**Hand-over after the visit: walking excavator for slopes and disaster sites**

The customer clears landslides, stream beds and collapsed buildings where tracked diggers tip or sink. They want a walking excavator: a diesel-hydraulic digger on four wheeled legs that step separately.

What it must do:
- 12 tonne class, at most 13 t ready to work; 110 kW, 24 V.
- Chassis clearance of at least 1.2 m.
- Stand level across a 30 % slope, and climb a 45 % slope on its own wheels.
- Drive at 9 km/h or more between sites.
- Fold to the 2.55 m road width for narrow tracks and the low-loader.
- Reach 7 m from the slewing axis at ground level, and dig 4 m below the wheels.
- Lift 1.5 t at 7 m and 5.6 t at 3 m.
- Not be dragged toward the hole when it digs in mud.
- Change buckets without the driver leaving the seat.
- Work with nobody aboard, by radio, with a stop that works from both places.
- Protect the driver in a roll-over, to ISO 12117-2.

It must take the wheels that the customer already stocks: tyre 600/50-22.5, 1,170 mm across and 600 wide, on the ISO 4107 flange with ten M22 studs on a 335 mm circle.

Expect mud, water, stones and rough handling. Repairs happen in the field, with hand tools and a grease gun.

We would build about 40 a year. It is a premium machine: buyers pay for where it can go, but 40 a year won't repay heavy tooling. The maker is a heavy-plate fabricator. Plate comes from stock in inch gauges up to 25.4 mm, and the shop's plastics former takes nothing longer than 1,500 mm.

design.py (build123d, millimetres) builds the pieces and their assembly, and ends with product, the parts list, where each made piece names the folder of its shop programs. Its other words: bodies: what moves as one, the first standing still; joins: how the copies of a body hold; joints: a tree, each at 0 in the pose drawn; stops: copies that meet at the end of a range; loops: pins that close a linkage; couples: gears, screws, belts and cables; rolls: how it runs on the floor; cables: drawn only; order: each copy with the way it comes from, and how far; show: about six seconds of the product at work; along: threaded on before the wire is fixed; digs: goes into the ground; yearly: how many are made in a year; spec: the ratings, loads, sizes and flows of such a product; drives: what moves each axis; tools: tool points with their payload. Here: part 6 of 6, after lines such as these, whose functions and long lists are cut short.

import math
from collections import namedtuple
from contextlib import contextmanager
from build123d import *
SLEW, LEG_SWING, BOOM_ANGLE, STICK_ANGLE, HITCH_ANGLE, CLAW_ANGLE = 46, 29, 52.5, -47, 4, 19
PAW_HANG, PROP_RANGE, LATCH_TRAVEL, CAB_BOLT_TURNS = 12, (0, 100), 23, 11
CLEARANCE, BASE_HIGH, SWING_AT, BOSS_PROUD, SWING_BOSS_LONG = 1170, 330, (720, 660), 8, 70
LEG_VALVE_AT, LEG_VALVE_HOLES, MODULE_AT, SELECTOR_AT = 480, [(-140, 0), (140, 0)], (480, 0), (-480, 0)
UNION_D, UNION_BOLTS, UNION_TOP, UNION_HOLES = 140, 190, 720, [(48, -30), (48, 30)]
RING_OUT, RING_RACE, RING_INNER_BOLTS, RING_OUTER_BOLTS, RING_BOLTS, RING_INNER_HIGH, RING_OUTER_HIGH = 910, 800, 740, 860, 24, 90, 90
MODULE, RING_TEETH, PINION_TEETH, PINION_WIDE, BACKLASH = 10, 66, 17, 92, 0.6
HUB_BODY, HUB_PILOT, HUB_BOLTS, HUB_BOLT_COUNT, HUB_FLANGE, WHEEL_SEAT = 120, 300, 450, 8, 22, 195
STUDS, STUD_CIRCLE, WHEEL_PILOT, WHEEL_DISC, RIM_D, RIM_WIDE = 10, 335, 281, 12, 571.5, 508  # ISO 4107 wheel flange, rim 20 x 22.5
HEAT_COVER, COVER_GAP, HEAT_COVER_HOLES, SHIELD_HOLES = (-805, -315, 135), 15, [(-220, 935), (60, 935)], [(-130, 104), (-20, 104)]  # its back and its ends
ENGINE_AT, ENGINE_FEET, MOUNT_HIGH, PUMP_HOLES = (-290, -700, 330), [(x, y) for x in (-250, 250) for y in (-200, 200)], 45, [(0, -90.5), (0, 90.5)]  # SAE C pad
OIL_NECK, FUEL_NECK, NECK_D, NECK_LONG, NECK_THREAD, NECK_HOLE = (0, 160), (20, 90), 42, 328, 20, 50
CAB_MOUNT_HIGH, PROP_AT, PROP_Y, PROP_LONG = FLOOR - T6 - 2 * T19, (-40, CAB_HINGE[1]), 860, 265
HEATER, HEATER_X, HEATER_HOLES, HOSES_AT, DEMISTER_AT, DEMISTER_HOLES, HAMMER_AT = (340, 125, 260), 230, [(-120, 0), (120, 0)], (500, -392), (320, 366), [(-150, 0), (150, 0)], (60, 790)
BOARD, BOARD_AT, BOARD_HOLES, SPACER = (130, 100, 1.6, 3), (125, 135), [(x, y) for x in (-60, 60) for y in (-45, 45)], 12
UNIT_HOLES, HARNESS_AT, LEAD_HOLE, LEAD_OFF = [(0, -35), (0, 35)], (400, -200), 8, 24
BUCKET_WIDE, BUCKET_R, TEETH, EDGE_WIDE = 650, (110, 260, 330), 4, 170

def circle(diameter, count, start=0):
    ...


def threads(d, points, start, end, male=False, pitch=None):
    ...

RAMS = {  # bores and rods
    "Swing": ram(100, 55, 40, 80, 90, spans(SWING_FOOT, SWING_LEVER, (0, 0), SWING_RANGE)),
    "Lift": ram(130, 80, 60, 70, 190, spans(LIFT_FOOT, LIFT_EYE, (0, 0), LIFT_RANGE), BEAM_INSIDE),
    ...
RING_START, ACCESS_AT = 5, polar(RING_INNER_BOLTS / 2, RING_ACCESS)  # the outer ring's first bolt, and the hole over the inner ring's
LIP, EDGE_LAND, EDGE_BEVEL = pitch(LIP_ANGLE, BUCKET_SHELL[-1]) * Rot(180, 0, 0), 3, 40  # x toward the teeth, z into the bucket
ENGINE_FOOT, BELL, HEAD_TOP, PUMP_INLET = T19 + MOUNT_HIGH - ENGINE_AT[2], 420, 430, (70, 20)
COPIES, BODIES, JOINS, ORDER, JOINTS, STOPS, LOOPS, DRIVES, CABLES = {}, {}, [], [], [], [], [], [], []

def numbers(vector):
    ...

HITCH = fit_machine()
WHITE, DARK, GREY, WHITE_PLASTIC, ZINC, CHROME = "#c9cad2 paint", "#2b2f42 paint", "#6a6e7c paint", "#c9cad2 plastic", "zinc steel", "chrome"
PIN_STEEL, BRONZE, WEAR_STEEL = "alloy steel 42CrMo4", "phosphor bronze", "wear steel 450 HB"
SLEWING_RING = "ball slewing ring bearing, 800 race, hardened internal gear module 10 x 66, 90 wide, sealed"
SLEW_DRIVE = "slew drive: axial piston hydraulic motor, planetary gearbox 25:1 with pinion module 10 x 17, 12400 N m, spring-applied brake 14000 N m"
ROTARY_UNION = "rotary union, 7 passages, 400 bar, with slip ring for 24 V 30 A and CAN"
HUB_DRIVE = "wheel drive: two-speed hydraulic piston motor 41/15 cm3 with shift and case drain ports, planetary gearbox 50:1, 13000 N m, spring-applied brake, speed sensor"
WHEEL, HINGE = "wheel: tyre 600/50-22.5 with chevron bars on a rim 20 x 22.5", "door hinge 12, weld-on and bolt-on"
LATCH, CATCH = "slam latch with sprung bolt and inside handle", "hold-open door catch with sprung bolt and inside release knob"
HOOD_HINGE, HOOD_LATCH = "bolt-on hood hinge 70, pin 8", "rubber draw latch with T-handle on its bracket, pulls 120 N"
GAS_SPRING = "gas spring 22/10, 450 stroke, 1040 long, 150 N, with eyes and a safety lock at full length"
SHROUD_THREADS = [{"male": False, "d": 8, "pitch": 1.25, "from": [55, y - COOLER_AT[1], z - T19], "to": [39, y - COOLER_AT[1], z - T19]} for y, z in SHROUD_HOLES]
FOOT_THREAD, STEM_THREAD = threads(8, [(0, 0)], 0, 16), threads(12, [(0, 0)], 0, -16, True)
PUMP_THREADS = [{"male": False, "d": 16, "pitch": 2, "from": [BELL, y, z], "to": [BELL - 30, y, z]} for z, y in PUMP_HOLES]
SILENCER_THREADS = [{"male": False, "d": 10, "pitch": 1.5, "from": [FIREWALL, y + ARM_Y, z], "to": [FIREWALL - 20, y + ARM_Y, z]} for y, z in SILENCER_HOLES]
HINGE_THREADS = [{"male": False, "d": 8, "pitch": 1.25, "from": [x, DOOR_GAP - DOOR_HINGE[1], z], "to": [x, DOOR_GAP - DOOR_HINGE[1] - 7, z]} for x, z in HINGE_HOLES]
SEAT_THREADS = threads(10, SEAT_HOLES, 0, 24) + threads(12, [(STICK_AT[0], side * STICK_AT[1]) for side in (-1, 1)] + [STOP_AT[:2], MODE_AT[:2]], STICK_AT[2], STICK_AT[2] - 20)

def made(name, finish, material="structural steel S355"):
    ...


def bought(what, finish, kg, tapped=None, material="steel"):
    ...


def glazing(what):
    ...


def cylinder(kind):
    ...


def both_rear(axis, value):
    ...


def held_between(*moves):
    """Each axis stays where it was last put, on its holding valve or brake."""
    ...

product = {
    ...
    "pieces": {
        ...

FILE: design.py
        **made("Paw plate", DARK, WEAR_STEEL),
        **made("Deck", DARK),
        **made("Ring seat", DARK),
        **made("Deck rib", DARK),
        **made("Tower", DARK),
        **made("Tower wall", DARK),
        **made("Hose bridge", DARK),
        **made("Boom anchor", DARK),
        **made("Firewall", DARK),
        **made("Exhaust pipe", "black paint"),
        **made("Silencer cover", DARK),
        **made("Turbo shield", ZINC),
        **made("Rear skirt", DARK),
        **made("Side skirt", DARK),
        **made("Side cover", WHITE),
        **made("Hood tab", DARK),
        **made("Hood plate", ZINC),
        **made("Stay bracket", ZINC),
        **made("Stay lug", DARK),
        **made("Skirt rail", DARK),
        **made("Hinge lug", DARK),
        **made("Cab prop", "#c0281e paint"),
        **made("Fan shroud", "black paint"),
        **made("Fan ring", "black paint"),
        **made("Torque arm", ZINC),
        **made("Oil tank floor", DARK),
        **made("Oil tank front", DARK),
        **made("Oil tank wall", DARK),
        **made("Oil tank lid", DARK),
        **made("Fuel tank floor", DARK),
        **made("Fuel tank wall", DARK),
        **made("Fuel tank lid", DARK),
        **made("Battery tray", ZINC),
        **made("Battery strap", ZINC),
        **made("Engine hood", WHITE_PLASTIC, "ASA"),
        **made("Left tail hood", WHITE_PLASTIC, "ASA"),
        **made("Right tail hood", WHITE_PLASTIC, "ASA"),
        **made("Cab hoop", DARK),
        **made("Cab rail", DARK),
        **made("Cab pillar", DARK),
        **made("Cab floor", DARK),
        **made("Cab foot", DARK),
        **made("Cab runner", DARK),
        **made("Cab front", DARK),
        **made("Cab roof", DARK),
        **made("Cab back", DARK),
        **made("Cab left wall", DARK),
        **made("Cab right wall", DARK),
        **made("Door", DARK),
        **made("Door rib", DARK),
        **made("Door striker", DARK),
        **made("Door keeper", DARK),
        **made("Roof rail", DARK),
        **made("Tilt lug", DARK),
        **made("Seat box", DARK),
        **made("Seat brace", DARK),
        **made("Guard frame", DARK),
        **made("Guard bar", DARK),
        **made("Guard upright", DARK),
        **made("Guard post", DARK),
        **made("Relay board", "green", "FR4"),
        **made("Boom side", WHITE),
        **made("Boom top", WHITE),
        **made("Boom bottom", WHITE),
        **made("Boom lug", WHITE),
        **made("Stick anchor", WHITE),
        **made("Hose cover", WHITE),
        **made("Boom eye", WHITE),
        **made("Outer side", WHITE),
        **made("Outer top", WHITE),
        **made("Outer bottom", WHITE),
        **made("Outer end", WHITE),
        **made("Collar plate", WHITE),
        **made("Collar side", WHITE),
        **made("Stick cheek", WHITE),
        **made("Inner side", WHITE),
        **made("Saddle cheek", WHITE),
        **made("Inner top", WHITE),
        **made("Inner bottom", WHITE),
        **made("Telescope lug", WHITE),
        **made("Saddle floor", WHITE),
        **made("Saddle cover", WHITE),
        **made("Slide pad", "black plastic", "PA6"),
        **made("Pad key", ZINC),
        **made("Pad shim", ZINC),
        **made("Medium shim", ZINC, "steel DC01"),
        **made("Thin shim", ZINC, "steel DC01"),
        **made("Fine shim", ZINC, "steel DC01"),
        **made("Rocker", WHITE),
        **made("Link plate", WHITE),
        **made("Link web", WHITE),
        **made("Lifting eye", WHITE),
        **made("Hitch side", WHITE),
        **made("Hitch floor", WHITE),
        **made("Lock lug", WHITE),
        **made("Hitch tongue", WHITE),
        **made("Bucket shell", WHITE, WEAR_STEEL),
        **made("Bucket side", WHITE, WEAR_STEEL),
        **made("Cutting edge", WHITE, WEAR_STEEL),
        **made("Wear strip", WHITE, WEAR_STEEL),
        **made("Bucket beam", WHITE),
        **made("Bucket ear", WHITE),
        **made("Bucket pin", WHITE, PIN_STEEL),
        "Slewing ring inner": bought(SLEWING_RING, "blackened steel", 90),
        "Slewing ring outer": bought(SLEWING_RING, DARK, 95, threads(20, circle(RING_OUTER_BOLTS, RING_BOLTS, RING_START), 0, -40)),
        "Slew drive": bought(SLEW_DRIVE, "dark grey paint", 88),
        "Slew pinion": bought(SLEW_DRIVE, "blackened steel", 30),
        "Union body": bought(ROTARY_UNION, "dark grey paint", 24),
        "Union spindle": bought(ROTARY_UNION, "steel", 30, threads(8, UNION_HOLES, UNION_TOP - BASE_HIGH, UNION_TOP - BASE_HIGH - 20)),
        "Leg valve bank": bought("valve bank, 8 proportional leg sections 350 bar and 2 flow-dividing travel sections 420 bar on galleries of their own, with gear-shift pilot valve, load-sense port and drain gallery, 24 V 1.2 A solenoids", "black paint", 48, threads(12, LEG_VALVE_HOLES, 0, 24)),
        "Main valve bank": bought("load-sensing valve bank, 9 proportional sections with port reliefs, 24 V 1.2 A solenoids, 350 bar", "black paint", 60),
        "IO module": bought("sealed CAN I/O module, 24 V, 48 valve outputs of 2 A, IP67", "black plastic", 1.5, threads(8, UNIT_HOLES, 0, 16)),
        "Fuel selector": bought("fuel tank selector: two normally closed solenoid valves, 24 V 0.6 A, with check valves and a common outlet", "black paint", 1.2, threads(8, UNIT_HOLES, 0, 16), "aluminium"),
        "Controller": bought("programmable mobile controller, 24 V, 2 x CAN, 24 valve outputs of 2 A and 12 lamp outputs of 4 A, each group on a supply of its own", "aluminium", 1.8, threads(8, UNIT_HOLES, 0, 16)),
        "Radio receiver": bought("remote control and video radio, 24 V 10 W, CAN, with stop contact", "black plastic", 1.1, threads(8, UNIT_HOLES, 0, 16)),
        "Tilt sensor": bought("two-axis tilt sensor, 24 V, CAN", "black plastic", 0.3, threads(8, UNIT_HOLES, 0, 16)),
        "Grease nipple": bought("grease nipple DIN 71412 A M8 x 1", ZINC, 0.005, threads(8, [(0, 0)], 0, -6, True, 1)),
        "Angle nipple": bought("grease nipple DIN 71412 C M8 x 1, 90 degrees", ZINC, 0.009, threads(8, [(0, 0)], 0, -6, True, 1)),
        "Filler cap": bought("weld-on filler neck with strainer, and sealed cap with roll-over vent valve", "black paint", 0.7),
        "Filler neck": bought("weld-in filler neck 42 with strainer", "black paint", 1.2, threads(NECK_D, [(0, 0)], NECK_LONG, NECK_LONG - NECK_THREAD - 5, True, 3)),
        "Tank cap": bought("vented tank cap M42 x 3 with dipstick", "black plastic", 0.15, threads(NECK_D, [(0, 0)], -NECK_THREAD, 0, pitch=3), "PA6"),
        "Drain plug": bought("weld-in drain boss 40 with magnetic plug", "steel", 0.4),
        "Fuel port": bought("weld-in hose nipple for 14 mm fuel hose, boss 40", "steel", 0.35),
        "Suction port": bought("weld-in suction elbow with full-bore shut-off valve, for hose of 63 mm bore", "steel", 4),
        "Leak oil port": bought("weld-in boss 40 with a manifold for three case drain hoses", "steel", 1.5),
        "Return filter": bought("tank-top return filter 250 L/min, 10 micron, with bypass, screw lid and weld-in flange", "dark grey paint", 5),
        "Transfer pump": bought("fuel transfer pump 24 V 40 W with float switch, on a weld-in boss 40", "black paint", 1.2),
        "Hub motor": bought(HUB_DRIVE, DARK, 95),
        "Hub": bought(HUB_DRIVE, DARK, 80, threads(22, circle(STUD_CIRCLE, STUDS), WHEEL_SEAT + 50, WHEEL_SEAT, True, 1.5)),
        "Wheel nut": bought("wheel nut M22 x 1.5, flanged, class 10", ZINC, 0.19, threads(22, [(0, 0)], 0, 27, pitch=1.5)),
        "Rim": bought(WHEEL, DARK, 62),
        "Tyre": bought(WHEEL, "#3a3a40 rubber", 135, material="rubber"),
        "Rubber mount": bought("rubber mount 90 x 45, M12 stud and thread", "black rubber", 0.8, threads(12, [(0, 0)], 0, -18, True) + threads(12, [(0, 0)], MOUNT_HIGH, MOUNT_HIGH - 20), "steel"),
        "Cab mount": bought("fail-safe cab mount 90, rubber in a steel cup, 150 kN, M24 stud and M20 thread", "black paint", 2.2,
                            threads(24, [(0, 0)], 0, -18, True) + threads(20, [(0, 0)], CAB_MOUNT_HIGH, CAB_MOUNT_HIGH - 34)),
        "Engine": bought("diesel engine, 4 cylinders, 4.5 L, 110 kW at 2200 rpm, SAE 3, 24 V starter, 70 A alternator, fan, air filter, insulating jackets on manifold and turbocharger", "dark grey paint", 430,
                         PUMP_THREADS + threads(8, SHIELD_HOLES, HEAD_TOP, HEAD_TOP - 16)),
        "Pumps": bought("tandem axial piston pumps with coupling and 63 mm suction elbow: load-sensing work pump 190 L/min 300 bar, closed-circuit travel pump 140 L/min 400 bar with charge pump, SAE C", "black paint", 72),
        "Cooler": bought("cooler pack for coolant, charge air and oil, 90 kW", "aluminium", 55, SHROUD_THREADS),
        "Silencer": bought("exhaust silencer 200 x 400, stainless, with 76 mm bellows elbow, V-band clamp and 89 mm outlet, all in a 12 mm insulating jacket", "steel", 16, SILENCER_THREADS),
        "Battery": bought("starter battery 12 V 70 Ah", "black plastic", 19, material="PP"),
        "Battery switch": bought("battery isolator 24 V 250 A with key, a 40 A and a 20 A fuse, IP67", "black plastic", 0.7, threads(8, UNIT_HOLES, 0, 16), "PA6"),
        "Relay cover": bought("enclosure cover 160 x 130 x 55 with two ears, gasket and membrane cable entries, IP65", "grey plastic", 0.2, material="PC"),
        "Grommet": bought("cable grommet 70", "black rubber", 0.03, material="rubber EPDM"),
        "Deck plug": bought("ribbed blanking plug 45 with grip", "black rubber", 0.04, material="rubber EPDM"),
        "Lead grommet": bought("cable grommet 8, for a 5 mm lead", "black rubber", 0.001, material="rubber EPDM"),
        "Windscreen": glazing("windscreen"),
        "Foot window": glazing("lower front window"),
        "Rear window": glazing("rear window"),
        "Quarter window": glazing("quarter window"),
        "Right window": glazing("right window"),
        "Upper door window": glazing("upper door window"),
        "Lower door window": glazing("lower door window"),
        "Door seal": bought("door seal, EPDM sponge profile 14 x 8", "black rubber", 0.3, material="rubber EPDM"),
        "Door hinge": bought(HINGE, DARK, 0.25),
        "Door hinge leaf": bought(HINGE, DARK, 0.35, HINGE_THREADS),
        "Door lock": bought("outside door handle with key lock", "black plastic", 0.6, threads(8, UNIT_HOLES, 0, 16), "zinc"),
        "Door latch": bought(LATCH, ZINC, 0.5),
        "Door latch bolt": bought(LATCH, ZINC, 0.25),
        "Door catch": bought(CATCH, "black paint", 0.4, threads(8, UNIT_HOLES, 0, 16)),
        "Door catch bolt": bought(CATCH, ZINC, 0.08),
        "Door buffer": bought("rubber buffer 30, M8", "black rubber", 0.06, FOOT_THREAD, "rubber"),
        "Hood hinge": bought(HOOD_HINGE, "black paint", 0.2),
        "Hood hinge leaf": bought(HOOD_HINGE, "black paint", 0.17),
        "Hood latch": bought(HOOD_LATCH, "black paint", 0.13),
        "Hood latch strap": bought(HOOD_LATCH, "black rubber", 0.045, material="rubber EPDM"),
        "Hood keeper": bought("keeper for a T-handle draw latch", "black paint", 0.12),
        "Hood pad": bought("self-adhesive rubber pad 60 x 9 x 2", "black rubber", 0.001, material="rubber EPDM"),
        "Gas spring rod": bought(GAS_SPRING, CHROME, 0.37),
        "Gas spring tube": bought(GAS_SPRING, "black paint", 0.55),
        "Stay screw": bought("shoulder screw ISO 7379, 10 x 12, M8, with nylon patch", "blackened steel", 0.023, threads(8, [(0, 0)], 0, -13, True)),
        "Work lamp": bought("LED work lamp 24 V 40 W with camera, on its bracket", "black plastic", 0.9, FOOT_THREAD, "aluminium"),
        "Indicator": bought("indicator lamp 24 V 5 W, amber", "#d9a030 plastic", 0.25, FOOT_THREAD, "PC"),
        "Tail lamp": bought("LED tail lamp 24 V 5 W", "#c0281e plastic", 0.25, FOOT_THREAD, "PC"),
        "Mirror": bought("rear-view mirror on its arm", "black plastic", 0.9, FOOT_THREAD, "aluminium"),
        "Wiper": bought("wiper 24 V 30 W with arm and blade", "black paint", 0.6, FOOT_THREAD),
        "Screen wiper": bought("wiper 24 V 40 W with arm and 450 blade, sweeps 75 degrees", "black paint", 0.9, FOOT_THREAD),
        "Cab heater": bought("cab heater 4 kW on engine coolant, with water valve, fresh-air filter and 24 V 80 W blower", "black plastic", 5.5, threads(8, HEATER_HOLES, 0, 16), "PP"),
        "Demister": bought("demister slot nozzle 400, for a 45 mm duct", "black plastic", 0.25, threads(8, DEMISTER_HOLES, 0, 16), "PP"),
        "Escape hammer": bought("emergency hammer for toughened glass, with belt cutter, in its holder", "#c0281e plastic", 0.2, FOOT_THREAD, "PA6"),
        "Mode switch": bought("key switch cab / remote, two changeover poles, 24 V 6 A", "black plastic", 0.08, STEM_THREAD, "PA6"),
        "Antenna": bought("radio antenna on its base", "black plastic", 0.2, FOOT_THREAD, "ABS"),
        "Seat": bought("suspension seat with belt, two consoles and safety lever switch", "#3a3a40 plastic", 62, SEAT_THREADS, "PP"),
        "Joystick": bought("multifunction joystick, 24 V, CAN", "black plastic", 0.7, STEM_THREAD, "PA6"),
        "Stop button": bought("emergency stop button, two closed contacts, 24 V 6 A", "#c0281e plastic", 0.1, STEM_THREAD, "PA6"),
        "Pedals": bought("three electric pedals on one plate, 24 V, CAN", "black paint", 5, threads(8, UNIT_HOLES, 0, 16)),
        "Display": bought("7 inch display with alarm on its post, 24 V 10 W, CAN", "black plastic", 3, threads(8, UNIT_HOLES, 0, 16), "aluminium"),
        "Board spacer": bought("hex spacer M3 x 12, male and female", "brass", 0.003, threads(3, [(0, 0)], 0, -6, True) + threads(3, [(0, 0)], SPACER, SPACER - 8), "brass"),
        "Coupler block": bought("block with two flat-face quick couplers, 350 bar", ZINC, 3.5),
        "Hose clamp": bought("twin hose clamp DIN 3015, 26 mm", "aluminium", 0.25, material="aluminium"),
        "Rail clamp": bought("six-way hose clamp in two halves, for hoses of 14 to 26 mm", "aluminium", 0.5, material="aluminium"),
        "Tooth": bought("weld-on bucket tooth with adapter and pin, cast steel", WHITE, 5.5),
        **{name: entry for kind in RAMS for name, entry in cylinder(kind).items()},
        **{name: {"bought": f"{'ISO4017' if name.startswith('Bolt') else 'ISO4762'} {name.split()[-1]} with nylon patch"} for name in COPIES if name.startswith(("Bolt", "Cap screw"))},
    },
    "bodies": BODIES,
    "joins": JOINS,
    "joints": JOINTS,
    "stops": STOPS,
    "loops": LOOPS,
    "couples": [{"follows": "slew pinion", "drive": "slew", "ratio": -RING_TEETH / PINION_TEETH, "between": ["Slew pinion-1", "Slewing ring inner-1"]}],
    "drives": DRIVES,
    "tools": [{"on": "Cutting edge-1", "at": numbers((HITCH.place(LIP * Pos(EDGE_WIDE, 0, 0))).position), "payload_kg": 1500}],  # its lift at 7 m; 5600 kg at 3 m
    "digs": [name for name in BODIES["bucket"] if name.startswith(("Bucket", "Tooth", "Cutting", "Wear"))] + ["Paw plate-1", "Paw plate-2"],
    # Oil: the engine drives the work pump (300 bar, 190 L/min) and the travel pump (400 bar, 140 L/min). The main bank's nine sections feed the slew motor,
    # the boom, stick, telescope, bucket, lock and tilt cylinders and two tool circuits, two hoses each; a port relief holds the telescope's push to 190 bar (150 kN).
    # The union takes work oil to each leg bank's eight leg sections (swing, lift, steering, claw; in front the claws' two are spare), and travel oil to its two
    # travel sections; its other three passages are load sense, case drain and fuel. Each leg bank's pilot valve shifts its two wheel motors from 41 to 15 cm3 (3.8 to 10 km/h).
    # Oil returns by the cooler and the filter; the case drains of wheel motors, slew motor and pumps go straight to the tank's leak oil port. The banks' load sense sets the work pump.
    # The pumps draw 220 L/min through 63 mm, at 1.2 m/s. Brakes are spring-applied and lift with the oil; each cylinder has a holding valve.
    # Battery rail: two 12 V 70 Ah batteries and the 70 A alternator, 24 V; through the isolator to the starter (12 mm leads) and to its two fuses.
    # Lamp rail: the isolator's 20 A fuse, 15.4 A; the controller's lamp outputs, and by the roof, front and tail leads the work lamps (6.7 A), two wipers, heater blower, indicators,
    # tail lamps and fuel transfer pump. The isolator's 40 A fuse feeds the relay board's J1 (28 A) by 2 x 6 mm2.
    # Control rail: J3, 24 V, 4 A, 5 A fuse; the controller's logic, and from it by CAN leads the joysticks, pedals, display, radio, tilt sensor, engine and,
    # through the slip ring, the I/O module.
    # Upper valve rail: J2, 24 V, seven solenoids of 1.2 A at a time (8.4 A), 10 A fuse, through relay K1; the only supply of the controller's valve outputs, which drive the main bank and the travel pump.
    # Leg valve rail: J5, 24 V, thirteen solenoids at a time (15.6 A: four wheels, four steering, two legs, two gear shifts, fuel selector), 20 A fuse, through relay K2; by 2 x 4 mm2 and
    # the slip ring it feeds the I/O module, which drives the leg banks and the fuel selector and reads the four wheel speed sensors.
    # Stop loop: J4, through the stop button to the mode switch, and back by the seat's safety lever (cab) or the radio's stop contact (remote); it drops K1 and K2, so that all valves close
    # and the brakes apply. The mode switch's second pole tells the controller which controls to obey.
    # The button's second contact goes to a controller input: the controller then turns its outputs off and stops the engine.
    "cables": CABLES,
    "order": ORDER,
    "rolls": {"along": [0, -1, 0], "wheels": [[body, copy] for body, copies in BODIES.items() for copy in copies if copy.startswith("Tyre")]},
    "show": held_between(
        (1.2, {"roll": 900, "slew": SLEW, "front left lift": 14, "front left swing": -15, "front left steer": 15}),
        (1.1, {"front left lift": 0, **both_rear("claw", -30), **both_rear("paw", 30 - PAW_HANG), "stick": 25, "telescope": 900, "bucket": 100}),
        (1, {"boom": -27}),
        (1.1, {"bucket": 10, "stick": 10, "telescope": 600}),
        (0.7, {"boom": 0, "bucket": -20}),
        (0.8, {"slew": -30}),
        (0.6, {"bucket": 100}),
    ),
    "spec": {"grams": 11700000, "volts": 24, "watts": 110000},
}
